**Kick-off memo: vacuum drying oven**

Laboratories need to dry goods that scorch or oxidise in an ordinary oven. We will make them a vacuum drying oven: trays stand in a chamber that the laboratory's own pump empties, and are warmed there. Plan for 1,000 a year at a middle price.

**Goods**
- Chamber of at least 110 L, with three levels of trays, each 430 x 390 mm, 110 mm high and up to 15 kg.
- Drying at up to 180 °C and down to 200 Pa absolute.
- The operator watches the goods during a run, through a clear view of at least 300 x 300 mm.
- The inside is wiped with water and 70% ethanol.

**Use and safety**
- One hand opens and closes the door, with 30 N at most on the handle. The door opens at least 120°.
- In a power cut the chamber keeps its vacuum. The operator can still read the pressure and let air in.
- If the gas supply is left open, the chamber must not pass 5 kPa above atmosphere.
- A failed controller must not overheat the goods.

**Place and connections**
- Floor space is 1,000 mm wide and 850 mm deep, under a worktop 850 mm high. Hoses and cord are not counted.
- One person rolls it on a hard floor. Empty, it weighs less than 200 kg.
- It connects to a KF25 pump hose, a gas hose of 8 mm bore and a 120 V, 15 A outlet (NEMA 5-15).

**Making**
We are a sheet-metal and machining shop. We have no deep-drawing press and no budget for large forming dies. Two fitters with hand tools assemble each oven.

---

**What the vacuum does to a box**

Three trays 110 mm high, with their supports, need a chamber about 500 mm each way. I take 500 x 495 x 495 mm inside. The atmosphere then presses on the door opening with 0.5 x 0.495 x 101 kPa = 25 kN, and about as hard on every wall.

A cylinder bears this without ribs. To hold the same stack of trays it must be about 590 mm across, which raises the case by nearly 100 mm and needs a larger, more heavily stressed window. I keep the box.

A flat 5 mm wall alone fails: 0.287 x 0.101 x (500/5)² = 290 MPa, above the 205 MPa yield of 304 stainless. Ribs, 50 mm wide and 33 mm high, are therefore welded outside. At their 150 mm pitch the wall sees 0.101 x 150²/8 over 5²/6, or 68 MPa. The back plate has a 170 mm span and is weakened by three 47 mm holes; there it is about 129 MPa, close to the yield that 304 keeps at 180 °C.

**Where the controls go**

A control band above the chamber saves width. But the case on its castors is already 727 mm high, and a 147 mm band makes 874 mm, past the worktop. It would also sit in the chamber's rising heat. The controls go in a 147 mm column at the left, with an electrical bay behind it. A partition and 45 mm of mineral wool separate the bay from the chamber.

**A window that bypasses the hinges**

The door must show the goods and seal 25 kN. If the pane were fixed in the door, hinges and latch would have to follow the gasket as the vacuum squeezes it, and a door hung slightly askew would leak on one side.

So the pane floats. Four corner holders slide on pins in the door, and four springs press the pane on a silicone gasket. Each spring is 30 mm long when free and 22.5 mm when fitted; at about 9.95 N/mm it gives 75 N, so 298 N in all. That makes the first seal. The vacuum then draws the pane 3 mm further in, and its load passes straight into the chamber rim.

The pane is 544 mm square and 19 mm thick. Over a span of about 503 mm its stress is 0.287 x 0.101 x (503/19)² = 20 MPa. That is too much for annealed glass under lasting load, so it is toughened and heat-soaked.

The same float is the pressure relief. The gasket's lip lets go after 2 mm, when the springs give 378 N: over about 0.27 m² that is 1.4 kPa.

**Closing with one hand**

Two over-centre clamps would need two moves. One lever turns a hook behind a fixed ball, and a ramp on the hook draws the door in against the springs within 90°. The hook pulls 298 x 314.5/612.5 = 153 N. With friction of 0.2, closing takes about (150 x 18.5 x tan 27.8° + 335)/90 = 20 N at the grip, where 335 N mm is the friction of the washers. The ball ends on a flat land, so the springs can't turn the lever back. Hook and ball pin are hardened 420 stainless. The catch post screws in or out to set the latch.

**Heat without air**

Heated walls are simple, but at 200 Pa little heat reaches the goods by convection, and bright steel radiates poorly. The shelves are heated instead, and the trays stand on them.

A bare element under a shelf would have the same trouble, so each 430 W element is rolled into a groove of an 8 mm aluminium plate, bolted flat under the shelf. Its heated run of about 1.7 m carries 1.3 W/cm². Element and sensor wells leave through one O-ring-sealed feedthrough per shelf. Its 44 mm spigot in the 47 mm hole lets it follow the shelf.

Each shelf has two sensors. One serves the controller. The other serves an independent limiter, set from 50 to 220 °C, which cuts all three heaters.

**Gas in and out**

A spring-closed solenoid valve stands between chamber and KF25 flange, and shuts when power fails. A second one admits gas from the hose. A dial gauge and a hand-screwed vent have lines of their own and need no power.

**What the shop makes, and how**

At 1,000 a year, laser cutting and folding suit the case, door, column and chamber without dies of their own. Each folded piece keeps one bend radius. The chamber is two U-shaped halves with rolled 40 mm corners, TIG-welded at mid-height to each other and to the back plate. The covers are punched, with louvres from one tool.

Pins, ports and vent parts are turned. Only small plastic pieces are injection-moulded: handle, cap, bezel and keys. The gasket is compression-moulded in one piece, because a joint in it could leak. Valves, gauge, limiter, relays, switches, heaters and castors are bought.

**From the back, in one piece**

The case is welded and coated, then gets its castors. Outside it, the chamber is welded, fitted with shelves and heaters, insulated, and given its valves. It is then about 600 mm wide and 583 mm high, and slides in through a rear opening of 610 x 588 mm. Four bolts from below hold it.

Gasket, line nipples, hinges and door follow, then the electrical plate, the gas lines and the finished column. The covers close the case.

**Check against the brief**

- Chamber volume: met, 122 L before the shelves are taken off and about 115 L after, against 110 L.
- Trays: met. Each shelf is flat over 454 x 434 mm, with 130 mm clear.
- 15 kg a level: met by calculation, to be tested hot. With the shelf's own 6.4 kg, each front support of an upper shelf carries about 57 N, and about 100 N while a tray slides in over the front edge. In 2 mm sheet, 57 N at the support's tip would give 57 x 41 over 24 x 2²/6, or 146 MPa, beside the fold, and more at the stud's hole. At 180 °C this may pass the yield of 304. The 100 N would give 256 MPa, too much even cold. The supports are therefore 4 mm thick, on M5 studs 10 mm long: 100 x 41 over 17 x 4²/6 is 90 MPa at the hole.
- 180 °C: to be tested. Silicone and FKM seals suit it. The heater sheath is estimated to stay under 280 °C, with 350 °C allowed for, and the polycarbonate shield in the door needs its temperature measured.
- 200 Pa: to be tested, by a leak test of each chamber and a day's hold of each oven. The back plate has little margin when hot, so the first chamber is also measured for lasting bulge after a run at 180 °C.
- View: met, 350 x 335 mm.
- Wiping: met for the materials inside, to be tested for reach. Bolted shelves 496 mm wide would stand 2 mm from the side walls and hide a strip behind each rim. They are 470 mm wide, about as narrow as the heater plates and rear supports allow, and leave (500 - 470)/2 = 15 mm at each side; this gap is to be tried with a cloth. The shield outside the pane guards against a bursting pane. In a laboratory it will be wiped with ethanol, which may crack acrylic, so it is polycarbonate.
- Handle force: met by calculation for closing, about 20 N against 30 N. Not shown for opening: after a hot run under vacuum the gasket may cling to the pane, and that pull has to be measured.
- Door angle: met, about 215°, but missed for safety: the door can swing on until it meets its hinge brackets. A stay must stop it beyond 120°, before it traps a hand. Where the stay is fixed, and how it folds clear of pane, gasket and leads as the door shuts, has still to be worked out.
- Power cut: met for gauge and vent, which work by hand and pressure alone. One division of the gauge is 2 kPa, so it shows that the vacuum holds but can't tell 200 Pa from 1 kPa. The buyer must say whether that is enough; if not, a battery-fed absolute gauge has to be added. The valves close by spring; how long they hold the vacuum is to be tested.
- Overpressure: the lip opens at about 1.4 kPa. Whether it passes the full gas flow below 5 kPa is to be tested, also with a lip that has stuck to the hot glass.
- Failed controller: met, but the separate limiter and sensors guard the goods only if the operator sets the limiter's dial to suit them. On the back of the case the dial would be out of reach under a worktop, so the limiter sits at the front of the column, between the controller and the valve switches.
- Floor space: met. The case is 817 mm wide over the louvres, 850 mm with the brake pedals turned outward; depth is 735 mm from lever to pump flange.
- Height: met, 741 mm over the hinge pin.
- Mass: met by estimate, 162 kg.
- Rolling by one person: to be tested. With the door open and 60 kg of goods, a third more than the brief asks, the front right castor is estimated to carry 99 kg, so all four are rated for 120 kg.
- Connections: met, with KF25, a barb for 8 mm hose and a NEMA 5-15 plug.
- Outlet: met by calculation, at 1,360 W/120 V = 11.3 A. Elements of 460 W would bring the oven to 1,450 W/120 V = 12.1 A, just above the 12 A (80%) usual for a continuous load. Those of 430 W stay below it: even 5% over their rating, a usual tolerance, and with the 70 W of everything else, they draw (1.05 x 3 x 430 + 70)/120 = 11.9 A. The oven needs a circuit of its own, and its long-term current is to be tested.
- Middle price: not costed. Material, bought parts and hours must be priced before release.
- Volume and tooling: met for the sheet metal, with no deep drawing and no large forming dies. The gasket's mould, for a ring 542 mm across, is the one large tool.
- Two fitters with hand tools: to be tested on the first build. The fitted chamber comes to about 90 kg, too much for two to lift, so a lifting table at the rear opening has still to be planned.

The door stay isn't in the model below yet, and holds up its release.

design.py (build123d, millimetres) builds the pieces and their assembly, and ends with product, the parts list, where each made piece names the folder of its shop programs. Its other words: bodies: what moves as one, the first standing still; joins: how the copies of a body hold; joints: a tree, each at 0 in the pose drawn; stops: copies that meet at the end of a range; followers: pushed along until they touch; springs: their two ends; cables: drawn only; order: each copy with the way it comes from, and how far; show: about six seconds of the product at work; bends: pressed aside as the other moves; carries: the load of its use; yearly: how many are made in a year; spec: the ratings, loads, sizes and flows of such a product. Part 1 of 3:

FILE: design.py
"""Vacuum drying oven, 125 L, with three heated shelves. The door's face is y = 0, the floor z = 0."""
from math import asin, cos, degrees, radians, sin, sqrt, tan

from build123d import *


# Case
W, H = 810, 657
CASTOR_H = 70
TOP, ZC = CASTOR_H + H, CASTOR_H + H / 2
CASE_Y, BACK_Y = 60, 665  # front and back of the case
YM = (CASE_Y + BACK_Y) / 2
SKIN, WALL, LAP = 1.5, 2, 20  # outer sheet, end walls, spot-welded laps; each bends at one thickness
BASE_T, BASE_R, BASE_RIM = 3, 4, 40
DOOR_W, DOOR_D, COLUMN_W = 660, 51, 147
XC, XK = (W - DOOR_W) / 2, (COLUMN_W - W) / 2  # middles of door and column
PARTITION_X, PARTITION_H = -245, 608
PARTITION_Z = TOP - 7 - PARTITION_H / 2
RAIL, RAIL_WALL, RAIL_L, RAIL_X = 40, 2, 560, 170  # box tubes under the chamber
HATCH, REAR_HATCH, COVER_LAP = (440, 460), (610, 588), 19  # openings at the left and behind
REAR_Z = CASTOR_H + BASE_RIM + 2 + REAR_HATCH[1] / 2
LOUVRE, LOUVRE_PITCH, LOUVRE_Z = (60, 10, 5), (95, 30), 160
PILOT, COVER_HOLE, BOLT_HOLE, SOCKET_HOLE = 3.3, 5, 7, 18  # for tapping screws 4.2 and M4; clear of them; clear of M6; of its socket
SIDE_SCREWS = [(u * (HATCH[0] / 2 + 10), v * (HATCH[1] / 2 - 10)) for u in (-1, 1) for v in (-1, 1)]
REAR_SCREWS = [(u * (REAR_HATCH[0] / 2 + 8), v * 260) for u in (-1, 1) for v in (-1, 0, 1)]
STAY_Z, STAY_X = (135, 685), 45  # the column's screws
CASTOR_X, CASTOR_IN, CASTOR_HOLES = 355, 50, 48
WHEEL_D, WHEEL_W, TRAIL, PEDAL_AT = 50, 22, 23, (-33, -14.5)
CASTORS = [(s * CASTOR_X, y) for y in (CASE_Y + CASTOR_IN, BACK_Y - CASTOR_IN) for s in (-1, 1)]
CASTOR_BOLTS = [(x + u * CASTOR_HOLES / 2, y + v * CASTOR_HOLES / 2) for x, y in CASTORS for u in (-1, 1) for v in (-1, 1)]

# Chamber
ROOM_W, ROOM_H, ROOM_D, ROOM_R, ROOM_T = 500, 495, 495, 40, 5
RIM_Y = 48
END_Y = RIM_Y + ROOM_D + ROOM_T  # outside of the back plate
OUT_X, OUT_Z = ROOM_W / 2 + ROOM_T, ROOM_H / 2 + ROOM_T
RIB_L, RIB_W, RIB_T, RIB_R, RIB_Y, REAR_RIB_X = 410, 50, 3, 4, (105, 255, 405), 85
BACK_RIB_L, RIB_EARTH = ROOM_H - ROOM_T, 150  # from wall to wall; its earth stud, below the middle
RIB_H = ZC - OUT_Z - CASTOR_H - BASE_T - RAIL
ROOM_BOLTS = [(XC + s * RAIL_X, y) for y in RIB_Y[::2] for s in (-1, 1)]
WOOL, WOOL_Y = 45, 78
PANE_Y, PANE, PANE_T, PANE_CORNER = 40, 544, 19, 22  # the pane's inner face and sizes
# The gasket's section: outward from the chamber's inside, and forward from its rim.
# The latched pane bends the thin lip by 2, which then ends 7 inside the glass, and lies on the cushion over the rim; the vacuum squeezes that by 3.
CUSHION, GASKET_GRIP = RIM_Y - PANE_Y, 0.3
GASKET = [(GASKET_GRIP, 0), (GASKET_GRIP, -10), (-3.5, -10), (-5, -1), (-5, 3), (-2.5, CUSHION), (1, CUSHION), (1.5, 7), (2.5, 7), (3, CUSHION), (5.5, CUSHION), (6.5, 4),
          (7.5, 4), (11.8, CUSHION + 2), (12.6, CUSHION + 2), (13, 9.2), (10, 3), (16.5, 1), (20.5, -4), (21, -11.5), (18.5, -11.5), (18, -5), (15, -1.5), (10, -1),
          (9.5, -11.5), (ROOM_T - GASKET_GRIP, -11.5), (ROOM_T - GASKET_GRIP, 0)]

# Shelves
SHELF_W, SHELF_D, SHELF_T, SHELF_R, SHELF_LIP, SHELF_Y = 470, 450, 4, 4, 18, 305
SHELF_Z = [215 + 148 * k for k in range(3)]
# Under each shelf a grooved plate is bolted. The heater and two sensor wells are rolled flush into it, 0.2 flat
HEATER_D, HEATER_LEG, HEATER_R, GROOVE = 6, 13.5, 25, 5.8
HEATER_RUN = [(HEATER_LEG, 170), (165, 170), (165, -185), (60, -185), (60, 60)]  # one half
WELL_X, WELL_TIP, WELL_BORE, PROBE_D = 4.5, 100, 3.2, 3
WELL_HEAD, WELL_TAP, PROBE_THREAD = (8, 10), (5, 8), 6  # the well's head and its thread M5; the length that the probe screws in
TAIL, WELL_END = END_Y + WOOL + 5 - SHELF_Y, END_Y + 25 - SHELF_Y
HEATER_DROP = SHELF_T + GROOVE - HEATER_D / 2
HOT_PLATE, HOT_T, STUD_L = 410, 8, 18
HOT_DROP = SHELF_T + HOT_T
LEG_D, LEG_POINT, LEG_TAP, LEG_H = 8, 10, (10, 7.5), SHELF_Z[0] - HOT_DROP - ZC + ROOM_H / 2
HOT_STUDS = [(u * 195, v * 125) for v in (-1, 1) for u in (-1, 1)] + [(u * 112, v * 135) for v in (-1, 0, 1) for u in (-1, 1)] + [(0, -135), (0, 0)]  # legs on the first two
BRACKET, BRACKET_T, BRACKET_DROP, BRACKET_W, BRACKET_STUD, BRACKET_SLOT = 42, 4, 26, 24, 18, (6, 14)
BRACKET_Y, BRACKET_X = 140, 220  # on the side walls; on the back plate
TIE_STUDS = [(u * BRACKET_X, END_Y - ROOM_T - BRACKET + 8 - SHELF_Y) for u in (-1, 1)]  # bolt the shelf on its rear brackets
FEED_D, FEED_T, FEED_SPIGOT, FEED_SPIGOT_L, RING_SLOT, RING_T = 64, 7, 44, 3.5, (40, 12), 5
FEED_HOLE = FEED_SPIGOT + 3  # lets the feedthrough follow its shelf
FEED_SEAL, FEED_GROOVE = (52, 3), (54, 4, 2.3)  # the O-ring, squeezed by 23%; middle, width and depth of its groove
FEED_SCREWS = [(u * 8, v * 14) for u in (-1, 1) for v in (-1, 1)]

# Door
WINDOW, WINDOW_R = (350, 335), 16
HINGE_X, HINGE_Y = 389.5, 20
HINGE_W, HINGE_T, HINGE_R, HINGE_MID, HINGE_LEG, HINGE_SCREW, HINGE_PITCH = 50, 4, 5, 377, 36, 21, 22
HINGE_GAP, PIN_HOLE = {1: 5.5, -1: 5}, {1: 8.1, -1: 8}  # above and below the door; the lower hole is tapped M8
HINGE_SCREWS = [(HINGE_MID + u * HINGE_PITCH / 2, ZC + s * (H / 2 - HINGE_SCREW)) for s in (1, -1) for u in (-1, 1)]
DOUBLER, JOURNAL, BUSH_D, HINGE_BOSS = (44, 24, 10), 6, 8, (40, 32, 10)
DOOR_RAIL, DOOR_RAIL_X = (80, 600, 3), 283
RAIL_Y = SKIN + DOOR_RAIL[2]
SHIELD, STRIP, STRIP_X, STRIP_STUD, LED_L = (420, 384, 4), (36, 384, 2), 195, 178, 330
LINER, GRIP, HOLDER_L, HOLDER_T, EAR, EAR_T, EAR_Z, EAR_HOLE = 1.5, 8, 30, 3, 17, 6, 7, 11.5
CORNER = (PANE - PANE_CORNER) / sqrt(2)  # from the pane's middle to a cut corner
EAR_Y = PANE_Y - EAR_Z - EAR_T
FLOAT = (-3, 4)  # the pane's travel, inward; overpressure lifts it clear of the lip
PIN_END = EAR_Y + EAR_T + FLOAT[1]
SPRING_D, SPRING_WIRE, SPRING_COILS, SPRING_FREE, SPRING_L = 18, 2, 4, 30, EAR_Y - RAIL_Y

# Latch; angles are seen from the front, 270 is down
XH, THROW = -223, 90
HANDLE_BACK, HANDLE_SEAT, HANDLE_FLOOR, GRIP_BACK, HANDLE_OUT = 3.2, 29.5, 33, 31, 45
HANDLE_FACE = [(13, 12.5), (14.75, -12.5), (13.25, -102), (9.5, -118.5)]  # half width, height
HANDLE_REAR = [(12.5, HANDLE_BACK), (-12.5, HANDLE_BACK), (-17, 27), (-21, GRIP_BACK), (-118.5, GRIP_BACK)]  # height, stand-off
HANDLE_FRONT, HANDLE_BEVEL = (40, HANDLE_OUT, HANDLE_OUT, 37), 1.5  # stand-off of the face at those heights
HANDLE_WALL, HANDLE_CORES = 3.5, [(-28, 21, 30), (-59, 20.5, 27), (-87.5, 20, 25), (-108.5, 16, 12)]  # height, sizes
CAP, SQUARE, SPINDLE_D, SPINDLE_FLATS, THRUST_T = (15.5, 19), 18, 12, 9, 2.5  # a solid nylon washer takes the latch's pull
HOOK_Y, HOOK_T, HOOK_R, HUB_R, HOOK_FROM, HOOK_TO = 36, 8, 21, 15, 200, 285
RAMP_AT, RAMP_START, RAMP = 240, 6, 17  # the ramp's middle, how far past it the land begins, its slope
DOWEL_D, DOWEL_HOLE, DOWEL_R = 4, 3.98, 11.5
DOWEL_HALF = degrees(asin(DOWEL_D / 2 / DOWEL_R))
DOWEL = (DOWEL_R * cos(radians(HOOK_FROM - DOWEL_HALF)), DOWEL_R * sin(radians(HOOK_FROM - DOWEL_HALF)))
BALL_D, BALL_NECK, BALL_DROP, BALL_SHANK = 8, 6.5, 18.5, 6  # the shank is knurled
POST, POST_L, POST_TAIL, POST_DROP, POST_Y = 14, 23, 26, 32, CASE_Y - 12
CATCH_PLATE = (30, 50, 10)  # the post screws into it to set the latch, by four turns inward and two outward
WAVE, SHIM_T = (18, 12.2, 0.2, 0.8), 0.5  # wave washer: outside, bore, sheet, height; the shim is chosen to give that height
BALL_Y = HOOK_Y - BALL_D / 2

# Column
GAUGE_Z, GAUGE_D, GAUGE_RING, GAUGE_DEPTH = 609, 62, 67, 27.5
GAUGE_SQUARE, GAUGE_THREAD, GAUGE_TIP, GAUGE_STUDS = (14, 8), 11, (5, 2), [(-22, 0), (22, 0)]  # G1/4 B of EN 837-1, and two studs for the clamp
CLAMP_Y = GAUGE_DEPTH + 2 + SKIN
XV, VENT_Z, KNOB_D, KNOB_Z, KNOB_H, KNOB_SEAT = -301, 538, 22, 9, 14, 10
VENT_SEAT, VENT_END, VENT_PASSAGE, VENT_BORE, VENT_LIFT = -16, -50, 2.5, 3, 3  # the body ends where its union's nut lies in the bay
SELECTORS, SELECTOR_Z = (XK - 36, XK + 36), 188
BEZEL, BEZEL_Z, BEZEL_WALL, BEZEL_SCREWS = (100, 150, 10), 415.5, 2.5, (86, 136)
PAD, PAD_AT, SCREEN, SCREEN_Y = (81, 78, 0.5), (-2.5, 29.5), (66, 44), 35.5
KEY_D, KEY_Y, KEY_TRAVEL = 11, 0.5, 0.25
KEYS = [PAD_AT[0] + 14.2 * k for k in range(-2, 3)]
ROCKERS, ROCKER_CUT = [(23, -26), (23, -54.5)], (28.5, 22)
BOARD, BOARD_R, BOARD_Y, BOARD_FACE = (86, 72, 1.6), 2, 26, 2.7
BOARD_HOLES = [(u * 39.5, v) for u in (-1, 1) for v in (-31.5, 26)]
BOARD_PLUGS = {"supply": (-20, -8), "relays": (14, -8), "probes": (0, 28), "limiter": (-4, -8), "display": (-21, 29)}
PLUG_POLES = {"supply": 3, "relays": 6, "probes": 7, "limiter": 2}  # no two alike, so that the leads can't be swapped

# Inside the bought switches, plungers on coil springs ride on the rocker's blade and in the notches under the selector's knob
PLUNGER_D, PLUNGER_SHANK, PLUNGER_BORE = 4, 5, 4.2
CLICK_WIRE, CLICK_RATE = 0.6, 3.7
TOGGLE_FREE, TOGGLE_L, DETENT_FREE, DETENT_L = 10.5, 9, 13, 11
CAM_Z, NOTCH, NOTCH_SLOPE, DETENT_R, CAM_STEM, COLLAR_D, COLLAR_Z = 2.1, 3, 30, 7.5, 6, 8.5, -14
DETENT_SEAT = CAM_Z + NOTCH - PLUNGER_D / 2 / cos(radians(NOTCH_SLOPE)) - PLUNGER_SHANK - DETENT_L
ROCKER_Z, ROCKER_TILT, TOGGLE_SEAT, TOGGLE_STROKE, TOGGLE_SOCKET = 1, 10, 0.5, 1, (5.6, 12.5)
BLADE, BLADE_SLOPE = (12, 5, 0.5), 15
BLADE_Z = ROCKER_Z - ((TOGGLE_L + PLUNGER_SHANK - TOGGLE_SEAT) * cos(radians(ROCKER_TILT + BLADE_SLOPE)) + PLUNGER_D / 2) / cos(radians(BLADE_SLOPE))  # its crest
BLADE_DROP = BLADE[0] / 2 * tan(radians(BLADE_SLOPE))

# Gas lines and ports
G18, G14, G12 = (9.73, 0.907), (13.16, 1.337), (20.96, 1.814)  # pipe threads: diameter, pitch
PORT_Z, PUMP_X, PURGE_X, NIPPLE_L = 605, XC - 150, XC + 150, 48
PUMP_PORT, PURGE_PORT = (G12, 11, 14, 60), (G14, 9, 7, 44)  # thread, its length, bore, the valve's length
PORT_END, SEAL_T = 690, 1.5
PUMP_SEAL, PURGE_SEAL, PURGE_D = (26, 21), (18, 14), 20  # copper rings of DIN 7603, on the shoulders of the parallel threads
KF_D, KF_EDGE, KF_BACK, KF_RECESS, KF_NECK, KF_FLATS = 40, 3, 15, (26.2, 2.5), 30, 27  # KF25
KF_BREAK = 0.3  # chamfers on its rim and recess
BARB_HEX = 19
LINE_D, LINE_WALL, LINE_R, LINE_IN = 6, 1, 15, 15
EXTENSION_L, EXTENSION_HOLE = 70, 36  # brings each line's union through wool and partition, into the bay
LINE_X = XC - OUT_X - EXTENSION_L - LINE_IN
GAUGE_END = GAUGE_DEPTH + GAUGE_SQUARE[1] + GAUGE_THREAD
GAUGE_SOCKET = 11
GAUGE_FITTING = GAUGE_END + SEAL_T - GAUGE_SOCKET
VENT_LINE = [(LINE_X, 180, VENT_Z), (XV, 180, VENT_Z), (XV, LINE_IN - VENT_END, VENT_Z)]
GAUGE_LINE = [(LINE_X, 330, 480), (XK, 330, 480), (XK, 330, GAUGE_Z), (XK, GAUGE_FITTING + 20, GAUGE_Z)]

# Electrical bay
PLATE, PLATE_AT, PLATE_SCREWS = (300, 280, 6), (380, 315), (270, 250)
RELAY, LIMITER, SUPPLY, TERMINALS = (60, 45, 23, 2), (100, 70, 50, 6), (118, 35, 26, 2), (90, 30, 16, 4)  # sizes, terminals a side
UNITS = [(RELAY, (u, 90)) for u in (-100, 0, 100)] + [(SUPPLY, (0, 0)), (TERMINALS, (-40, -95))]
UNIT_SCREWS = [(u + s * (size[0] / 2 - 6.2), v) for size, (u, v) in UNITS for s in (-1, 1)]
GROMMETS, DOOR_CABLE = [(625, 250), (625, 440), (105, 135)], (290, 120)
GLAND_Z, BREAKER_Z, LIMITER_Z, EARTH_AT = 150, 230, 275, [(560, 200), (560, 240), (560, 280)]
LIMITER_DIAL, LIMITER_RESET, LIMITER_SCREWS = ((0, 10), 22), ((0, -20), 8), [(-40, 0), (40, 0)]  # places and diameters, on the front of the column

UP, DOWN = (Align.CENTER, Align.CENTER, Align.MIN), (Align.CENTER, Align.CENTER, Align.MAX)
CUT = Mode.SUBTRACT


def facing(z_dir, x_dir):
    return lambda x=0, y=0, z=0: Plane((x, y, z), x_dir, z_dir).location


front, rear = facing((0, -1, 0), (1, 0, 0)), facing((0, 1, 0), (-1, 0, 0))
left, right = facing((-1, 0, 0), (0, -1, 0)), facing((1, 0, 0), (0, 1, 0))
up, down = facing((0, 0, 1), (1, 0, 0)), facing((0, 0, -1), (1, 0, 0))


# ---- Shapes that many pieces share

def flange(length, depth, t, r, wing=0):
    """A flange that leaves the sheet along the x axis and folds down. Its wings close a corner."""
    with BuildPart() as part:
        with BuildSketch(Plane.YZ):
            with Locations((0, -r - t)):
                Circle(r + t)
                Circle(r, mode=CUT)
                Rectangle(r + t, r + t, align=Align.MIN, mode=Mode.INTERSECT)
        extrude(amount=length / 2, both=True)
        with Locations((0, r + t / 2, -r - t)):
            Box(length + 2 * wing, t, depth - r - t, align=DOWN)
    return part.part


def tray(w, h, depth, t, r):
    """A sheet under z = 0 with four flanges folded down."""
    a, b = w - 2 * (r + t), h - 2 * (r + t)
    with BuildPart() as part:
        Box(a, b, t, align=DOWN)
        for turn in (0, 180):
            add(Rot(Z=turn) * Pos(0, b / 2) * flange(a, depth, t, r, r + t))
            add(Rot(Z=turn + 90) * Pos(0, a / 2) * flange(b, depth, t, r, r - 0.2))
    return part.part


def channel(length, w, depth, t, r):
    """A sheet under z = 0, with two flanges along x folded down."""
    with BuildPart() as part:
        Box(length, w - 2 * (r + t), t, align=DOWN)
        for turn in (0, 180):
            add(Rot(Z=turn) * Pos(0, w / 2 - r - t) * flange(length, depth, t, r))
    return part.part


def plate(w, h, t, r, holes=(), d=0):
    """A flat plate on z = 0, with round corners and like holes."""
    with BuildPart() as part:
        with BuildSketch():
            RectangleRounded(w, h, r)
            if holes:
                with Locations(*holes):
                    Circle(d / 2, mode=CUT)
        extrude(amount=t)
    return part.part


def turned(*points):
    """The solid inside an outline of (diameter, z) points that begins and ends on the axis."""
    with BuildPart() as part:
        with BuildSketch(Plane.XZ):
            Polygon((0, points[0][1]), *[(d / 2, z) for d, z in points], *([(0, points[-1][1])] if points[-1][0] else []), align=None)
        revolve(axis=Axis.Z)
    return part.part


def thread(d, pitch, tip, shoulder):
    """Outline of a male thread from its chamfered tip, through its relief, to the shoulder."""
    way, root, relief = (1 if shoulder > tip else -1), d - 1.5 * pitch, max(1.5, round(3 * pitch) / 2)
    return [(root, tip), (d, tip + way * 0.75 * pitch), (d, shoulder - way * relief), (root, shoulder - way * relief), (root, shoulder)]


def drilled(d, depth, tap=0, tap_depth=0):
    """The room of a blind hole under z = 0, with its drill point and its thread."""
    mouth = [(tap, 0), (tap, -tap_depth), (d, -tap_depth)] if tap else [(d, 0)]
    return turned(*mouth, (d, -depth), (0, -depth - d / 2 / tan(radians(70))))


def ring(outside, bore, h):
    with BuildPart() as part:
        Cylinder(outside / 2, h, align=UP)
        Hole(bore / 2)
    return part.part


def hexagon(flats, h, bore=0):
    with BuildPart() as part:
        with BuildSketch():
            RegularPolygon(flats / 2, 6, major_radius=False)
            if bore:
                Circle(bore / 2, mode=CUT)
        extrude(amount=h)
    return part.part


def bent(points, r, d, bore=0):
    """Rod or tube along points, with bends of radius r."""
    with BuildPart() as part:
        with BuildLine() as path:
            FilletPolyline(*points, radius=r)
        with BuildSketch(Plane(points[0], z_dir=Vector(points[1]) - Vector(points[0]))):
            Circle(d / 2)
            if bore:
                Circle(bore / 2, mode=CUT)
        sweep(path=path.wire())
    return part.part


def cut(plane, points, d, depth=20):
    """Holes through one wall, at points of the plane that lies on it."""
    with Locations(*[plane * Pos(*p) for p in points]):
        Cylinder(d / 2, depth, mode=CUT)


# ---- Case

def make_base():
    with BuildPart() as base:
        add(down() * tray(W - 2 * SKIN, BACK_Y - CASE_Y - 2 * WALL, BASE_RIM, BASE_T, BASE_R))
        cut(up(0, -YM), CASTOR_BOLTS, 8.75)  # clinch nuts M6
        cut(up(0, -YM), ROOM_BOLTS, SOCKET_HOLE)
        cut(front(0, CASE_Y + WALL - YM, -CASTOR_H), HINGE_SCREWS[2:], 9)
    return base.part


def end_wall():
    """Front or back of the case, with its origin on the lower edge; the base's rim stands where the side flanges end."""
    w, h, bend = W - 2 * SKIN - 4 * WALL, H - SKIN - 2 * WALL, BASE_RIM + 1
    with BuildPart() as wall:
        Box(w, h, WALL, align=(Align.CENTER, Align.MIN, Align.MAX))
        add(Pos(0, h) * flange(w, LAP, WALL, WALL))
        for s in (-1, 1):
            add(Pos(s * w / 2, (h + bend) / 2) * Rot(Z=-90 * s) * flange(h - bend, LAP, WALL, WALL))
        with Locations((-w / 2, 0), (w / 2, 0)):
            Box(WALL, 2 * bend, 3 * WALL, mode=CUT)
    return wall.part


def make_front():
    with BuildPart() as wall:
        add(end_wall())
        with BuildSketch(up(0, -CASTOR_H)):
            with Locations((XC, ZC)):
                RectangleRounded(2 * OUT_X + 4, 2 * OUT_Z + 4, ROOM_R + ROOM_T + 2)
            with Locations((XK - 2, sum(STAY_Z) / 2)):  # lines and wires pass into the column
                RectangleRounded(118, 510, 10)
        extrude(amount=-WALL, mode=CUT)
        face = up(0, -CASTOR_H)
        cut(face, HINGE_SCREWS, 9)
        cut(face, [(XK + s * STAY_X, z) for z in STAY_Z for s in (-1, 1)], 4.8)
        cut(face, [(XH, ZC - POST_DROP)], 10.5)
        cut(face, [DOOR_CABLE], 16)
    return wall.part


def make_back():
    with BuildPart() as wall:
        add(end_wall())
        add(Pos(-XC, REAR_Z - CASTOR_H, -WALL) * plate(*REAR_HATCH, WALL, 10), mode=CUT)
        cut(up(-XC, REAR_Z - CASTOR_H), REAR_SCREWS, PILOT)
        cut(up(-XK, -CASTOR_H), [(0, GLAND_Z)], 16.3)
        cut(up(-XK, -CASTOR_H), [(0, BREAKER_Z)], 11.3)
    return wall.part


def make_wrapper():
    with BuildPart() as wrapper:
        add(Rot(Z=90) * channel(BACK_Y - CASE_Y, W, H, SKIN, SKIN))
        add(left(SKIN - W / 2, 0, -H / 2) * plate(*HATCH, SKIN, 10), mode=CUT)
        cut(left(-W / 2, 0, -H / 2), SIDE_SCREWS, PILOT)
    return wrapper.part


def make_partition():
    with BuildPart() as wall:
        add(Rot(Z=90) * channel(PARTITION_H, BACK_Y - CASE_Y - 2 * WALL, LAP, SKIN, SKIN))
        face = up(-YM, -PARTITION_Z)
        cut(face, [VENT_LINE[0][1:], GAUGE_LINE[0][1:]], EXTENSION_HOLE)
        cut(face, GROMMETS, 20)
        cut(face * Pos(*PLATE_AT), [p.position for p in GridLocations(*PLATE_SCREWS, 2, 2).local_locations], PILOT)
    return wall.part


def make_base_rail():  # box tube 40 x 40 x 2
    with BuildPart() as rail:
        with BuildSketch(Plane.XZ):
            RectangleRounded(RAIL, RAIL, 2 * RAIL_WALL)
            offset(amount=-RAIL_WALL, mode=CUT)
        extrude(amount=RAIL_L / 2, both=True)
        for s, d in (1, BOLT_HOLE), (-1, SOCKET_HOLE):
            cut(up(0, -YM, s * RAIL / 2), [(0, y) for y in RIB_Y[::2]], d)
    return rail.part


def make_doubler():  # tapped M8
    return plate(*DOUBLER, 3, [(-HINGE_PITCH / 2, 0), (HINGE_PITCH / 2, 0)], 8)


def louvres():
    """Middles of a cover's louvres: two rows of four, above and below."""
    return [((i - 1.5) * LOUVRE_PITCH[0], s * LOUVRE_Z + (j - 0.5) * LOUVRE_PITCH[1]) for s in (-1, 1) for j in range(2) for i in range(4)]


def cover(hatch, screws, vents):
    l, w, h = LOUVRE
    with BuildPart() as hood:
        with BuildSketch(Plane.YZ):
            Polygon((-w / 2, 0), (w / 2, 0), (-w / 2, h), align=None)
        extrude(amount=l / 2, both=True)
        with BuildSketch(Plane.XZ):
            Trapezoid(l, h, 45, align=(Align.CENTER, Align.MIN))
        extrude(amount=w, both=True, mode=Mode.INTERSECT)
    with BuildPart() as part:
        Box(hatch[0] + 2 * COVER_LAP, hatch[1] + 2 * COVER_LAP, SKIN, align=UP)
        with Locations(*vents):
            add(Pos(Z=SKIN) * hood.part)
            add(hood.part, mode=CUT)
        cut(up(), screws, COVER_HOLE)
    return part.part


def make_side_cover():
    return cover(HATCH, SIDE_SCREWS, louvres())


REAR_PORTS = [((XC - PUMP_X, PORT_Z - REAR_Z), KF_D + 4), ((XC - PURGE_X, PORT_Z - REAR_Z), 24)]
REAR_LOUVRES = [(u, v - 55) for u, v in louvres()]


def make_rear_cover():
    with BuildPart() as part:
        add(cover(REAR_HATCH, REAR_SCREWS, REAR_LOUVRES))
        for at, d in REAR_PORTS:
            cut(up(), [at], d)
    return part.part


def make_column():
    with BuildPart() as column:
        add(tray(COLUMN_W, H, CASE_Y, SKIN, SKIN))
        face = up(-XK, -ZC)
        cut(face, [(XK, GAUGE_Z)], GAUGE_D + 1)
        cut(face, [(XV, VENT_Z)], 16.3)
        cut(face, [(x, SELECTOR_Z) for x in SELECTORS], 22.3)
        cut(up(0, LIMITER_Z - ZC), LIMITER_SCREWS, 4.5)
        for at, d in LIMITER_DIAL, LIMITER_RESET:
            cut(up(0, LIMITER_Z - ZC), [at], d + 2)
        with BuildSketch(up(0, BEZEL_Z - ZC)):  # behind the bezel
            with Locations((0, BOARD_Y)):
                RectangleRounded(BOARD[0] + 5, BOARD[1] + 2, 3)
            with Locations((ROCKERS[0][0], -36)):
                RectangleRounded(ROCKER_CUT[0] + 3, 61, 3)
            with GridLocations(*BEZEL_SCREWS, 2, 2):
                Circle(1.7)
        extrude(amount=-SKIN, mode=CUT)
    return column.part


def make_stay():
    with BuildPart() as stay:
        add(Rot(Z=90) * channel(25, COLUMN_W - 2 * SKIN, LAP, SKIN, SKIN))
        cut(up(), [(-STAY_X, 0), (STAY_X, 0)], PILOT)
    return stay.part


# ---- Chamber

def make_chamber_bottom():  # at the rim, where the gasket seals, the seams are dressed flush and the edges rounded
    with BuildPart() as half:
        add(Rot(Z=90) * channel(ROOM_D, 2 * OUT_X, OUT_Z, ROOM_T, ROOM_R))
    return half.part


def line_ports():
    return [(-OUT_X, y - RIM_Y - ROOM_D / 2, z - ZC - OUT_Z) for _, y, z in (VENT_LINE[0], GAUGE_LINE[0])]


def make_chamber_top():
    with BuildPart() as half:
        add(make_chamber_bottom())
        for at in line_ports():  # tapped Rp1/8
            cut(left(*at), [(0, 0)], G18[0])
    return half.part


def make_back_plate():
    with BuildPart() as part:
        add(plate(ROOM_W + ROOM_T, ROOM_H + ROOM_T, ROOM_T, ROOM_R + ROOM_T / 2, [(0, z - HEATER_DROP - ZC) for z in SHELF_Z], FEED_HOLE))
        for x, port in (PUMP_X, PUMP_PORT), (PURGE_X, PURGE_PORT):
            cut(up(XC, -ZC), [(-x, PORT_Z)], port[2] + 4.2)
    return part.part


def make_rib():
    return channel(RIB_L, RIB_W, RIB_H, RIB_T, RIB_R)


def make_back_rib():
    return channel(BACK_RIB_L, RIB_W, RIB_H, RIB_T, RIB_R)


def make_foot_rib():
    with BuildPart() as rib:
        add(make_rib())
        cut(up(), [(-RAIL_X, 0), (RAIL_X, 0)], 8.75)  # clinch nuts M6
    return rib.part


def make_gasket():
    with BuildPart() as gasket:
        with BuildSketch(Plane.XY, mode=Mode.PRIVATE) as mouth:
            RectangleRounded(ROOM_W, ROOM_H, ROOM_R)
        with BuildSketch(Plane.XZ):
            Polygon(*[(ROOM_W / 2 + u, z) for u, z in GASKET], align=None)
        sweep(path=mouth.wire())
    return gasket.part


def nipple(port, outside):
    (d, pitch), length, bore, _ = port
    with BuildPart() as part:
        add(turned(*thread(d, pitch, NIPPLE_L + SEAL_T + length, NIPPLE_L), (outside, NIPPLE_L), (outside, 0), (bore + 4, 0), (bore + 4, -ROOM_T)))
        Hole(bore / 2)
    return part.part


def make_pump_nipple():  # G1/2
    return nipple(PUMP_PORT, KF_NECK)


def make_purge_nipple():  # G1/4
    return nipple(PURGE_PORT, PURGE_D)


FLANGE_L, BARB_L = (PORT_END - END_Y - NIPPLE_L - port[3] - 2 * SEAL_T for port in (PUMP_PORT, PURGE_PORT))
KF_FLATS_L = 10


def make_pump_flange():  # KF25 on G1/2
    (d, pitch), length, bore, _ = PUMP_PORT
    edge = FLANGE_L - KF_EDGE
    with BuildPart() as part:
        add(turned(*thread(d, pitch, -SEAL_T - length, 0), (KF_NECK, 0), (KF_NECK, edge - (KF_D - KF_NECK) / 2 * tan(radians(KF_BACK))), (KF_D, edge), (KF_D, FLANGE_L)))
        with Locations((0, 0, FLANGE_L)):
            CounterBoreHole(bore / 2, KF_RECESS[0] / 2, KF_RECESS[1])
        circles = part.edges().filter_by(GeomType.CIRCLE)
        chamfer(circles.group_by(SortBy.RADIUS)[-1] + circles.group_by(Axis.Z)[-1].sort_by(SortBy.RADIUS)[:1], KF_BREAK)
        with GridLocations(0, KF_FLATS + 10, 1, 2):  # for the spanner
            Box(KF_NECK, 10, KF_FLATS_L, align=UP, mode=CUT)
    return part.part


BARB_BORE, BARB_HEX_L = 5, 25


def make_gas_barb():  # for hose of 8 bore, on G1/4
    (d, pitch), length, _, _ = PURGE_PORT
    crests = [p for k in (2, 1, 0) for p in ((8, BARB_L - 6 * k - 6), (9.4, BARB_L - 6 * k - 5))]
    with BuildPart() as barb:
        add(hexagon(BARB_HEX, BARB_HEX_L))
        add(turned(*thread(d, pitch, -SEAL_T - length, 0), (8, 0), *crests, (7.6, BARB_L)))
        Hole(BARB_BORE / 2)
    return barb.part


def make_vent_line():
    return bent([Vector(p) - Vector(VENT_LINE[0]) for p in VENT_LINE], LINE_R, LINE_D, LINE_D - 2 * LINE_WALL)


def make_gauge_line():
    return bent([Vector(p) - Vector(GAUGE_LINE[0]) for p in GAUGE_LINE], LINE_R, LINE_D, LINE_D - 2 * LINE_WALL)


# ---- Shelves

def make_shelf():
    bend = SHELF_R + SHELF_T
    a, b, lip = SHELF_W - 2 * bend, SHELF_D - 2 * bend, SHELF_LIP - bend
    with BuildPart() as rounded:  # a lip with round ends
        add(flange(a, SHELF_LIP, SHELF_T, SHELF_R))
        fillet(rounded.edges().filter_by(Axis.Y).group_by(Axis.Z)[0], lip - 1)
    with BuildPart() as side:  # a rim with a round front end
        add(Pos(Z=-SHELF_T) * Rot(Y=180) * flange(b, SHELF_LIP + SHELF_T, SHELF_T, SHELF_R))
        fillet(side.edges().filter_by(Axis.Y).group_by(Axis.Z)[-1].sort_by(Axis.X)[0], lip + 2)
    with BuildPart() as shelf:
        Box(a, b, SHELF_T, align=DOWN)
        add(Pos(0, -b / 2) * Rot(Z=180) * rounded.part)
        add(Pos(-a / 2, 0) * Rot(Z=90) * side.part)
        mirror(about=Plane.YZ)
        add(Pos(0, b / 2, -SHELF_T) * Rot(Y=180) * flange(a, SHELF_LIP + SHELF_T, SHELF_T, SHELF_R, SHELF_R))
        cut(up(), HOT_STUDS + TIE_STUDS, 4)  # flush clinch studs M4
    return shelf.part


def heater_path(end):
    half = [(HEATER_LEG, end), *HEATER_RUN]
    return [(x, y, 0) for x, y in half] + [(-x, y, 0) for x, y in half[::-1]]


def make_heater_plate():
    r = HEATER_D / 2
    with BuildSketch() as section:
        with Locations((0, r - GROOVE)):
            Circle(r)
            Rectangle(2 * r, GROOVE, align=(Align.CENTER, Align.MIN))
    with BuildPart() as part:
        add(Pos(Z=-HOT_T) * plate(HOT_PLATE, HOT_PLATE, HOT_T, 8, HOT_STUDS, 5))
        with BuildLine() as path:
            FilletPolyline(*heater_path(TAIL), radius=HEATER_R)
        sweep(front(HEATER_LEG, TAIL) * section.sketch, path.wire(), mode=CUT)
        for x in (-WELL_X, WELL_X):
            extrude(rear(x, WELL_TIP) * section.face(), HOT_PLATE / 2, mode=CUT)
            with Locations((x, WELL_TIP, r - GROOVE)):
                Sphere(r, mode=CUT)
                Cylinder(r, GROOVE, align=UP, mode=CUT)
    return part.part


def make_shelf_leg():
    with BuildPart() as leg:
        add(turned((LEG_D, 0), (LEG_D, LEG_POINT - LEG_H), (1.5, -LEG_H)))
        add(drilled(PILOT, LEG_TAP[0], 4, LEG_TAP[1]), mode=CUT)
    return leg.part


def make_shelf_bracket():
    with BuildPart() as bracket:
        with Locations((0, -2 * BRACKET_T)):
            Box(BRACKET_W, BRACKET - 2 * BRACKET_T, BRACKET_T, align=(Align.CENTER, Align.MAX, Align.MAX))
            add(flange(BRACKET_W, BRACKET_DROP, BRACKET_T, BRACKET_T))
        fillet(bracket.edges().filter_by(Axis.Y).group_by(Axis.Z)[0], 3)
        cut(rear(), [(0, -BRACKET_STUD)], 7)
        with BuildSketch(up(0, -BRACKET)):  # the shelf's stud slides in
            SlotOverall(2 * BRACKET_SLOT[1], BRACKET_SLOT[0], rotation=90)
        extrude(amount=-BRACKET_T, mode=CUT)
    return bracket.part


FEED_HOLES, FEED_BORE, FEED_TAP = [(x, 0) for x in (-HEATER_LEG, -WELL_X, WELL_X, HEATER_LEG)], HEATER_D + 0.1, (8.5, 7)


def make_feedthrough():  # the clamp ring draws its flange, z = 0, hard against the inside of the back plate
    middle, width, depth = FEED_GROOVE
    with BuildPart() as part:
        add(turned((FEED_SPIGOT - 1, FEED_SPIGOT_L), (FEED_SPIGOT, FEED_SPIGOT_L - 0.5), (FEED_SPIGOT, 0), (FEED_D, 0), (FEED_D, 0.5 - FEED_T), (FEED_D - 1, -FEED_T)))
        add(down() * ring(middle + width, middle - width, depth), mode=CUT)
        cut(up(), FEED_HOLES, FEED_BORE)
        with Locations(*[(*at, FEED_SPIGOT_L) for at in FEED_SCREWS]):
            add(drilled(PILOT, FEED_TAP[0], 4, FEED_TAP[1]), mode=CUT)
    return part.part


def make_feed_ring():
    with BuildPart() as part:
        with BuildSketch():
            Circle(FEED_D / 2)
            SlotOverall(*RING_SLOT, mode=CUT)
        extrude(amount=RING_T)
        cut(up(), FEED_SCREWS, 5)
    return part.part


# ---- Door

def make_door():
    with BuildPart() as door:
        add(tray(DOOR_W, H, DOOR_D, SKIN, SKIN))
        add(Pos(Z=-SKIN) * plate(*WINDOW, SKIN, WINDOW_R), mode=CUT)
        cut(up(), [(XH - XC, 0)], SPINDLE_D + 2)
        for s in (-1, 1):
            cut(front(HINGE_X - XC, s * H / 2, -HINGE_Y), [(0, 0)], BUSH_D + 0.5)
            with Locations((DOOR_W / 2, s * (H / 2 - SKIN), -DOOR_D)):  # passes the hinge's screws
                Box(2 * SKIN, 2 * HINGE_LEG, 2 * 14, mode=CUT)
    return door.part


def make_door_rail():
    return plate(*DOOR_RAIL, 5, [(XH - XC + DOOR_RAIL_X, 0)], SPINDLE_D + 2)


def hinge(s):
    """Hinge bracket above (1) or below (-1) the door; its origin lies on the pin, on the face toward the door."""
    reach, mid = CASE_Y - HINGE_Y - HINGE_R - HINGE_T, s * (HINGE_MID - HINGE_X)
    with BuildPart() as bracket:
        with BuildSketch() as arm:
            with Locations((mid, reach)):
                Rectangle(HINGE_W, reach + 12, align=(Align.CENTER, Align.MAX))
            inner, outer = arm.vertices().group_by(Axis.Y)[0].sort_by(Axis.X)[::s]
            fillet(inner, 16)
            fillet(arm.vertices().sort_by_distance(outer)[0], 10)
            Circle(PIN_HOLE[s] / 2, mode=CUT)
        extrude(amount=HINGE_T)
        add(Pos(mid, reach, HINGE_T) * flange(HINGE_W, HINGE_T + HINGE_GAP[s] + HINGE_LEG, HINGE_T, HINGE_R))
        cut(rear(mid, CASE_Y - HINGE_Y, -HINGE_GAP[s] - HINGE_SCREW), [(-HINGE_PITCH / 2, 0), (HINGE_PITCH / 2, 0)], 9)
    return bracket.part


def make_top_hinge():
    return hinge(1)


def make_bottom_hinge():
    return hinge(-1)


SLOT, PIN_HEAD, PIN_THREAD, PIN_TAIL = (2, 1.5), (15, 4.5), 8.2, 15.5


def make_top_pin():
    d, h = PIN_HEAD
    with BuildPart() as pin:
        add(turned((JOURNAL - 1, -20), (JOURNAL - 0.05, -19.5), (JOURNAL - 0.05, -PIN_THREAD), (7, -PIN_THREAD), (8, 0.5 - PIN_THREAD), (8, 0), (d, 0), (d, h)))
        fillet(pin.edges().group_by(Axis.Z)[-1], 3)
        with Locations((0, 0, h)):
            Box(SLOT[0], 2 * d, 2 * SLOT[1], mode=CUT)
    return pin.part


def make_bottom_pin():  # screwed through the hinge
    with BuildPart() as pin:
        add(turned((JOURNAL - 1, 12), (JOURNAL - 0.05, 11.5), (JOURNAL - 0.05, 0), (8, 0), (8, 1 - PIN_TAIL), (6, -PIN_TAIL)))
        with Locations((0, 0, -PIN_TAIL)):
            Box(SLOT[0], 20, 2 * SLOT[1], mode=CUT)
    return pin.part


def make_hinge_boss():  # fills the door's corner, welded to end and side flange
    l, w, h = HINGE_BOSS
    with BuildPart() as boss:
        add(Pos(W / 2 - SKIN - HINGE_X - l / 2) * plate(l, w, h, 2))
        cut(up(), [(0, 0)], BUSH_D, 2 * h)
    return boss.part


def make_shield():
    return plate(*SHIELD, 5, [(u * STRIP_X, v * STRIP_STUD) for u in (-1, 1) for v in (-1, 1)], 8)


def make_light_strip():
    return plate(*STRIP, 3, [(0, -STRIP_STUD), (0, STRIP_STUD)], 4.5)


def pane_outline():
    a, b = PANE / 2, PANE / 2 - PANE_CORNER
    return [(a, b), (b, a), (-b, a), (-a, b), (-a, -b), (-b, -a), (b, -a), (a, -b)]


def make_pane():
    with BuildPart() as pane:
        with BuildSketch():
            Polygon(*pane_outline(), align=None)
        extrude(amount=PANE_T)
    return pane.part


def jaw(inner, outer):
    """Section of a channel round the pane's edge, from inner to outer outside the glass."""
    return [(-GRIP, PANE_T + outer), (-GRIP, PANE_T + inner), (inner, PANE_T + inner), (inner, -inner), (-GRIP, -inner), (-GRIP, -outer), (outer, -outer), (outer, PANE_T + outer)]


LINER_SECTION = jaw(0, LINER)
HOLDER_SECTION = jaw(LINER, LINER + HOLDER_T)
HOLDER_SECTION[7:7] = [(LINER + HOLDER_T, EAR_Z), (EAR + 12, EAR_Z), (EAR + 12, EAR_Z + EAR_T), (LINER + HOLDER_T, EAR_Z + EAR_T)]


def make_liner():
    with BuildPart() as liner:
        with BuildSketch(Plane.YZ):
            Polygon(*LINER_SECTION, align=None)
        extrude(amount=HOLDER_L / 2, both=True)
    return liner.part


def make_pane_holder():
    with BuildPart() as holder:
        with BuildSketch(Plane.YZ):
            Polygon(*HOLDER_SECTION, align=None)
        extrude(amount=HOLDER_L / 2, both=True)
        cut(up(0, EAR, EAR_Z), [(0, 0)], EAR_HOLE)
    return holder.part


PIN_D, PIN_BORE, PIN_SINK = 13, 6.5, (8, 1.2)  # the recess clears the stud's foot


def make_pane_pin():
    step, end = EAR_Y + FLOAT[0] - RAIL_Y, PIN_END - RAIL_Y
    with BuildPart() as pin:
        add(turned((PIN_D, 0), (PIN_D, step), (9.8, step), (9.8, end)))
        with Locations(down()):
            CounterBoreHole(PIN_BORE / 2, PIN_SINK[0] / 2, PIN_SINK[1])
    return pin.part


def make_spring():
    return ring(SPRING_D, SPRING_D - 2 * SPRING_WIRE, SPRING_L)


# ---- Latch

def handle_body(rise=0):
    """The handle's outside, with its front faces moved out by rise: drafted sides and bevelled edges."""
    with BuildPart() as body:
        for (x, y), out in zip(HANDLE_FACE, HANDLE_FRONT):
            with BuildSketch(Plane.XZ.offset(-y)):
                side = [(x, 0), (x - 0.02 * out, out + rise - HANDLE_BEVEL), (x - 0.02 * out - HANDLE_BEVEL, out + rise)]
                Polygon(*side, *[(-u, v) for u, v in side[::-1]], align=None)
        loft(ruled=True)
        with BuildSketch(Plane.YZ):  # the ends lean in, too
            Polygon(*HANDLE_REAR, (HANDLE_REAR[-1][0] + 0.5, 50), (HANDLE_REAR[0][0] - 0.8, 50), align=None)
        extrude(amount=20, both=True, mode=Mode.INTERSECT)
    return body.part


def plug(w, h, r, z, top):
    """A drafted block that widens from z toward top."""
    with BuildPart() as part:
        with BuildSketch(Plane.XY.offset(z)):
            RectangleRounded(w, h, r)
        with BuildSketch(Plane.XY.offset(top)):
            RectangleRounded(w + 0.02 * abs(top - z), h + 0.02 * abs(top - z), r + 0.01 * abs(top - z))
        loft(ruled=True)
    return part.part


def handle_cores(grow=0):
    """Pockets in the back of the grip, which leave an even wall under its face."""
    with BuildPart() as cores:
        for y, w, h in HANDLE_CORES:
            add(Pos(0, y) * plug(w + 2 * grow, h + grow, 2, HANDLE_OUT, 0))
        add(handle_body(grow - HANDLE_WALL), mode=Mode.INTERSECT)
    return cores.part


def make_handle():
    with BuildPart() as pockets:  # their floors are rounded with half the wall
        add(handle_cores())
        fillet(pockets.faces().filter_by(lambda f: f.normal_at().Z > 0.8).edges(), HANDLE_WALL / 2)
    with BuildPart() as handle:
        add(handle_body())
        add(pockets.part, mode=CUT)
        add(plug(SQUARE + 0.1, SQUARE + 0.1, 0.2, HANDLE_SEAT, 0), mode=CUT)
        add(plug(*CAP, 1, HANDLE_FLOOR, HANDLE_OUT + 1), mode=CUT)
        cut(up(0, 0, HANDLE_FLOOR), [(0, 0)], 5.5)
    return handle.part


def make_handle_cap():
    with BuildPart() as cap:
        add(plug(CAP[0] + 0.04, CAP[1] + 0.04, 1, HANDLE_FLOOR, HANDLE_OUT + 1))
        add(handle_body(0.4), mode=Mode.INTERSECT)
        with BuildPart() as bead:  # grips the pocket
            add(Pos(Z=HANDLE_FLOOR) * plate(CAP[0] + 0.8, CAP[1] + 0.8, 2, 1.4))
            chamfer(bead.edges().group_by(Axis.Z)[0], 0.4)
        add(plug(CAP[0] - 4, CAP[1] - 4, 0.5, HANDLE_OUT, HANDLE_FLOOR) & handle_body(-1.6), mode=CUT)
    return cap.part


SPINDLE_END, SPINDLE_TAP = -HOOK_Y - HOOK_T + 0.5, (16, 12.5)


def make_spindle():
    with BuildPart() as spindle:
        add(Pos(Z=THRUST_T) * plate(SQUARE, SQUARE, HANDLE_SEAT - THRUST_T, 0.5))
        add(turned((SPINDLE_D - 0.06, THRUST_T), (SPINDLE_D - 0.06, SPINDLE_END)))
        with Locations((0, 0, -HOOK_Y)), GridLocations(0, SPINDLE_FLATS + 10, 1, 2):
            Box(20, 10, 10, align=DOWN, mode=CUT)
        with Locations(up(0, 0, HANDLE_SEAT), down(0, 0, SPINDLE_END)):
            add(drilled(4.2, SPINDLE_TAP[0], 5, SPINDLE_TAP[1]), mode=CUT)
    return spindle.part


def sector(r, start, end):
    with BuildSketch() as sketch:
        with BuildLine():
            arc = CenterArc((0, 0), r, start, end - start)
            Polyline(arc @ 1, (0, 0), arc @ 0)
        make_face()
    return sketch.sketch


def hook_blank():
    with BuildPart() as hook:
        with BuildSketch():
            Circle(DOWEL_R - DOWEL_D / 2 - 0.3)
            add(sector(HOOK_R, HOOK_FROM, HOOK_TO))
            add(sector(HUB_R, HOOK_FROM, HOOK_FROM + 360 - THROW - 2 * DOWEL_HALF))  # its ends meet the dowel
            with BuildSketch(mode=CUT):
                Circle(SPINDLE_D / 2 + 0.05)
                Rectangle(20, SPINDLE_FLATS + 0.15, mode=Mode.INTERSECT)
        extrude(amount=-HOOK_T)
    return hook.part


RAMP_PLANE = Rot(Z=RAMP_AT) * Pos(0, RAMP_START) * Rot(X=RAMP)
RAMP_HUB = DOWEL_R + 1


def make_hook():
    with BuildPart() as hook:
        add(hook_blank())
        with BuildSketch(RAMP_PLANE):
            Rectangle(HOOK_R + 5, HOOK_R + 5, align=(Align.MIN, Align.MAX))
            with Locations((0, -RAMP_START)):
                Circle(RAMP_HUB, mode=CUT)
        extrude(amount=HOOK_T, mode=CUT)
    return hook.part


BOSS_L, DOWEL_IN = HOOK_Y - WAVE[3] - SHIM_T - RAIL_Y, 11
BOSS_FLATS, BOSS_FLATS_L = 22, 12


def make_latch_boss():
    with BuildPart() as boss:
        add(Pos(Z=-BOSS_L) * ring(2 * HUB_R, SPINDLE_D, BOSS_L))
        with Locations(down(*DOWEL, -BOSS_L)):
            add(drilled(DOWEL_HOLE, DOWEL_IN + 2), mode=CUT)
        with Locations((0, 0, -BOSS_L)), GridLocations(0, BOSS_FLATS + 10, 1, 2):  # clears the ball if the door hangs low
            Box(2 * HUB_R, 10, BOSS_FLATS_L, align=UP, mode=CUT)
    return boss.part


def make_catch_plate():  # tapped M10
    return plate(*CATCH_PLATE, 3, [(0, 0)], 10)


def make_catch_post():
    with BuildPart() as post:
        add(plate(POST, POST, POST_L, 0.5))
        add(turned(*thread(10, 1.5, -POST_TAIL, 0)))
        cut(front(0, 0, POST_Y - BALL_Y), [(0, 0)], BALL_SHANK, 2 * POST)
    return post.part


def make_catch_pin():
    ball = POST_DROP - POST / 2 - BALL_DROP
    with BuildPart() as pin:
        add(turned((BALL_SHANK - 0.8, -12), (BALL_SHANK + 0.03, -11), (BALL_SHANK + 0.03, 0), (BALL_NECK, 0), (BALL_NECK, ball)))
        with Locations((0, 0, ball)):
            Sphere(BALL_D / 2)
    return pin.part

# ---- Vent valve, gauge clamp, controller

VENT_HEX, VENT_THREAD, VENT_TAP, VENT_PORT, KNOB_BORE = (19, 6), -9.5, 17, (30, 7), 6.9
VENT_MOUTH, VENT_STOP, VENT_NECK, VENT_INLET = 10.5, 3, 7, -11.5
VENT_SQUEEZED = 1.2  # the O-ring of 1.5, when the stem's tip lands on the seat
STEM_SHOULDER = VENT_STOP - 1.5 - VENT_LIFT  # meets the stop screw


def make_vent_body():  # closed toward the column: the gas passes through the stem
    flats, h = VENT_HEX
    with BuildPart() as body:
        add(hexagon(flats, h))
        add(turned((14, VENT_END), (14.5, VENT_END + 0.25), *thread(16, 1, VENT_THREAD, 0)))
        add(turned((VENT_MOUTH, h), (VENT_MOUTH, 0), (10, 0), (10, h - VENT_TAP), (9, h - VENT_TAP), (9, VENT_SEAT), (VENT_PASSAGE, VENT_SEAT), (VENT_PASSAGE, VENT_END)), mode=CUT)
        add(down(0, 0, VENT_END) * drilled(8.8, VENT_PORT[0], G18[0], VENT_PORT[1]), mode=CUT)
        cut(front(0, -flats / 2, VENT_STOP), [(0, 0)], 3, flats)  # tapped M3
    return body.part


STEM_END = KNOB_Z + KNOB_SEAT - 1
STEM_DEPTH = STEM_END - VENT_INLET + 1


def make_vent_stem():  # its flared tip keeps the O-ring on
    nose, collar = VENT_SEAT + VENT_SQUEEZED, VENT_HEX[1] + 1  # the knob's collar stays clear of the body
    with BuildPart() as stem:
        add(turned((3.6, VENT_SEAT), (3, nose - 0.4), (3, nose), (6, nose), (6, -9), (8.5, -9), (10, -8), (10, STEM_SHOULDER), (VENT_NECK, STEM_SHOULDER), (VENT_NECK, collar),
                   (10, collar), (10, KNOB_Z), (7, KNOB_Z), (7, STEM_END - 0.5), (6, STEM_END)))
        add(Pos(Z=STEM_END) * drilled(VENT_BORE, STEM_DEPTH), mode=CUT)
        cut(front(0, 0, VENT_INLET), [(0, 0)], VENT_PASSAGE)
    return stem.part


def make_vent_knob():  # the outlet is the hole in its face
    with BuildPart() as knob:
        add(ring(KNOB_D, VENT_BORE, KNOB_H))
        fillet(knob.edges().group_by(Axis.Z)[-1].sort_by(SortBy.RADIUS)[-1], 2)
        add(down() * drilled(KNOB_BORE, KNOB_SEAT), mode=CUT)
    return knob.part


def make_gauge_clamp():
    with BuildPart() as clamp:
        add(Rot(Z=90) * channel(34, GAUGE_D + 12, CLAMP_Y - SKIN, SKIN, SKIN))
        cut(up(), [(0, 0)], 22)
        cut(up(), GAUGE_STUDS, 4.5)
    return clamp.part


def bezel_room(grow=0):
    with BuildPart() as room:
        with BuildSketch():
            RectangleRounded(BEZEL[0] - 2 * (BEZEL_WALL - grow), BEZEL[1] - 2 * (BEZEL_WALL - grow), 2.5 + grow)
        extrude(amount=BEZEL[2] - BEZEL_WALL, taper=1)
        fillet(room.edges().group_by(Axis.Z)[-1], BEZEL_WALL / 2)
    return room.part


POSTS = [((u * BEZEL_SCREWS[0] / 2, v * BEZEL_SCREWS[1] / 2), 0, 2.9) for u in (-1, 1) for v in (-1, 1)]
POSTS += [((PAD_AT[0] + u, BOARD_Y + v), BOARD_FACE, 2.2) for u, v in BOARD_HOLES]


def make_bezel():
    inside = BEZEL[2] - BEZEL_WALL
    with BuildPart() as bezel:
        with BuildSketch():
            RectangleRounded(*BEZEL[:2], 5)
        extrude(amount=BEZEL[2], taper=1)
        fillet(bezel.edges().group_by(Axis.Z)[-1], 2.5)
        add(Pos(*PAD_AT, BEZEL[2]) * plate(*PAD, 2))
        add(bezel_room(), mode=CUT)
        for at, z, d in POSTS:  # for tapping screws of diameter d
            add(Pos(*at) * turned((2 * d, z), (2 * d + 0.2, inside)))
            add(Pos(*at) * turned((0.8 * d, z), (0.8 * d - 0.1, inside + 1.1)), mode=CUT)
        with BuildSketch(Plane.XY.offset(inside)):
            with Locations((PAD_AT[0], SCREEN_Y)):
                RectangleRounded(*SCREEN, 1)
            with Locations(*[(x, KEY_Y) for x in KEYS]):
                Circle(KEY_D / 2 + 0.25)
            with Locations(*ROCKERS):
                Rectangle(*ROCKER_CUT)
        extrude(amount=BEZEL_WALL + PAD[2], mode=CUT)
    return bezel.part


KEY_FLANGE, KEY_CORE, KEY_PLAY = 1, 3.5, 0.3  # the play lies between flange and bezel


def make_key():
    with BuildPart() as key:
        add(turned((KEY_D + 2, 0), (KEY_D + 2, KEY_FLANGE), (KEY_D, KEY_FLANGE), (KEY_D - 0.15, 5)))
        fillet(key.edges().group_by(Axis.Z)[-1], 0.8)
        add(turned((KEY_D - 2.1, 0), (KEY_D - 2.3, KEY_CORE)), mode=CUT)
        add(Pos(Z=KEY_FLANGE) * ring(5.9, 3.9, KEY_CORE - KEY_FLANGE))  # sits on the switch's button
    return key.part


def make_board():
    return plate(*BOARD, BOARD_R, BOARD_HOLES, 2.5)


def make_relay_plate():  # heat sink of the relays, tapped M4
    with BuildPart() as part:
        add(plate(*PLATE, 5, UNIT_SCREWS, 4))
        with GridLocations(*PLATE_SCREWS, 2, 2):
            Hole(2.5)
    return part.part


# ---- Bought parts

def pan_screw(d, length, head, h):
    with BuildPart() as screw:
        add(turned((0.8 * d, -length), (d, 0.1 * d - length), (d, 0), (head, 0), (head, h)))
        fillet(screw.edges().group_by(Axis.Z)[-1], h / 2)
        with Locations((0, 0, h)):
            Box(head / 2, d / 5, h, mode=CUT)
            Box(d / 5, head / 2, h, mode=CUT)
    return screw.part


def hex_bolt(length):  # M6
    return hexagon(10, 4) + turned((4.8, -length), (6, 0.6 - length), (6, 0))


def cap_screw(length):  # M8
    return turned((6.8, -length), (8, 0.6 - length), (8, 0), (13, 0), (13, 7.2), (11.6, 8)) - Pos(Z=3.6) * hexagon(6, 5)


def dome_nut(d, flats, h, top):
    with BuildPart() as nut:
        Cylinder(0.475 * flats, top, align=UP)
        fillet(nut.edges().group_by(Axis.Z)[-1], 0.45 * flats)
        add(hexagon(flats, h))
        Cylinder(d / 2, 1.2 * d, align=UP, mode=CUT)
    return nut.part


def nylon_nut(d, flats, h):  # ISO 10511
    return hexagon(flats, h, d) + Pos(Z=h) * ring(0.94 * flats, d, 1.8)


def weld_stud(d, length):  # ISO 13918 PT
    return turned((d + 1.5, 0), (d + 1.5, 1), (0.85 * d, 1), (0.85 * d, 2), (d, 2), (d, length))


CLIP_H = 6


def make_cable_clip():
    with BuildPart() as clip:
        add(plate(19, 19, 2, 2))
        Box(8, 10, CLIP_H + 5, align=UP)
        cut(right(0, 0, CLIP_H), [(0, 0)], 7)
    return clip.part


def make_ring_terminal():
    return ring(10, 5.3, 1) + Pos(9, 0) * Box(10, 4, 1, align=UP)
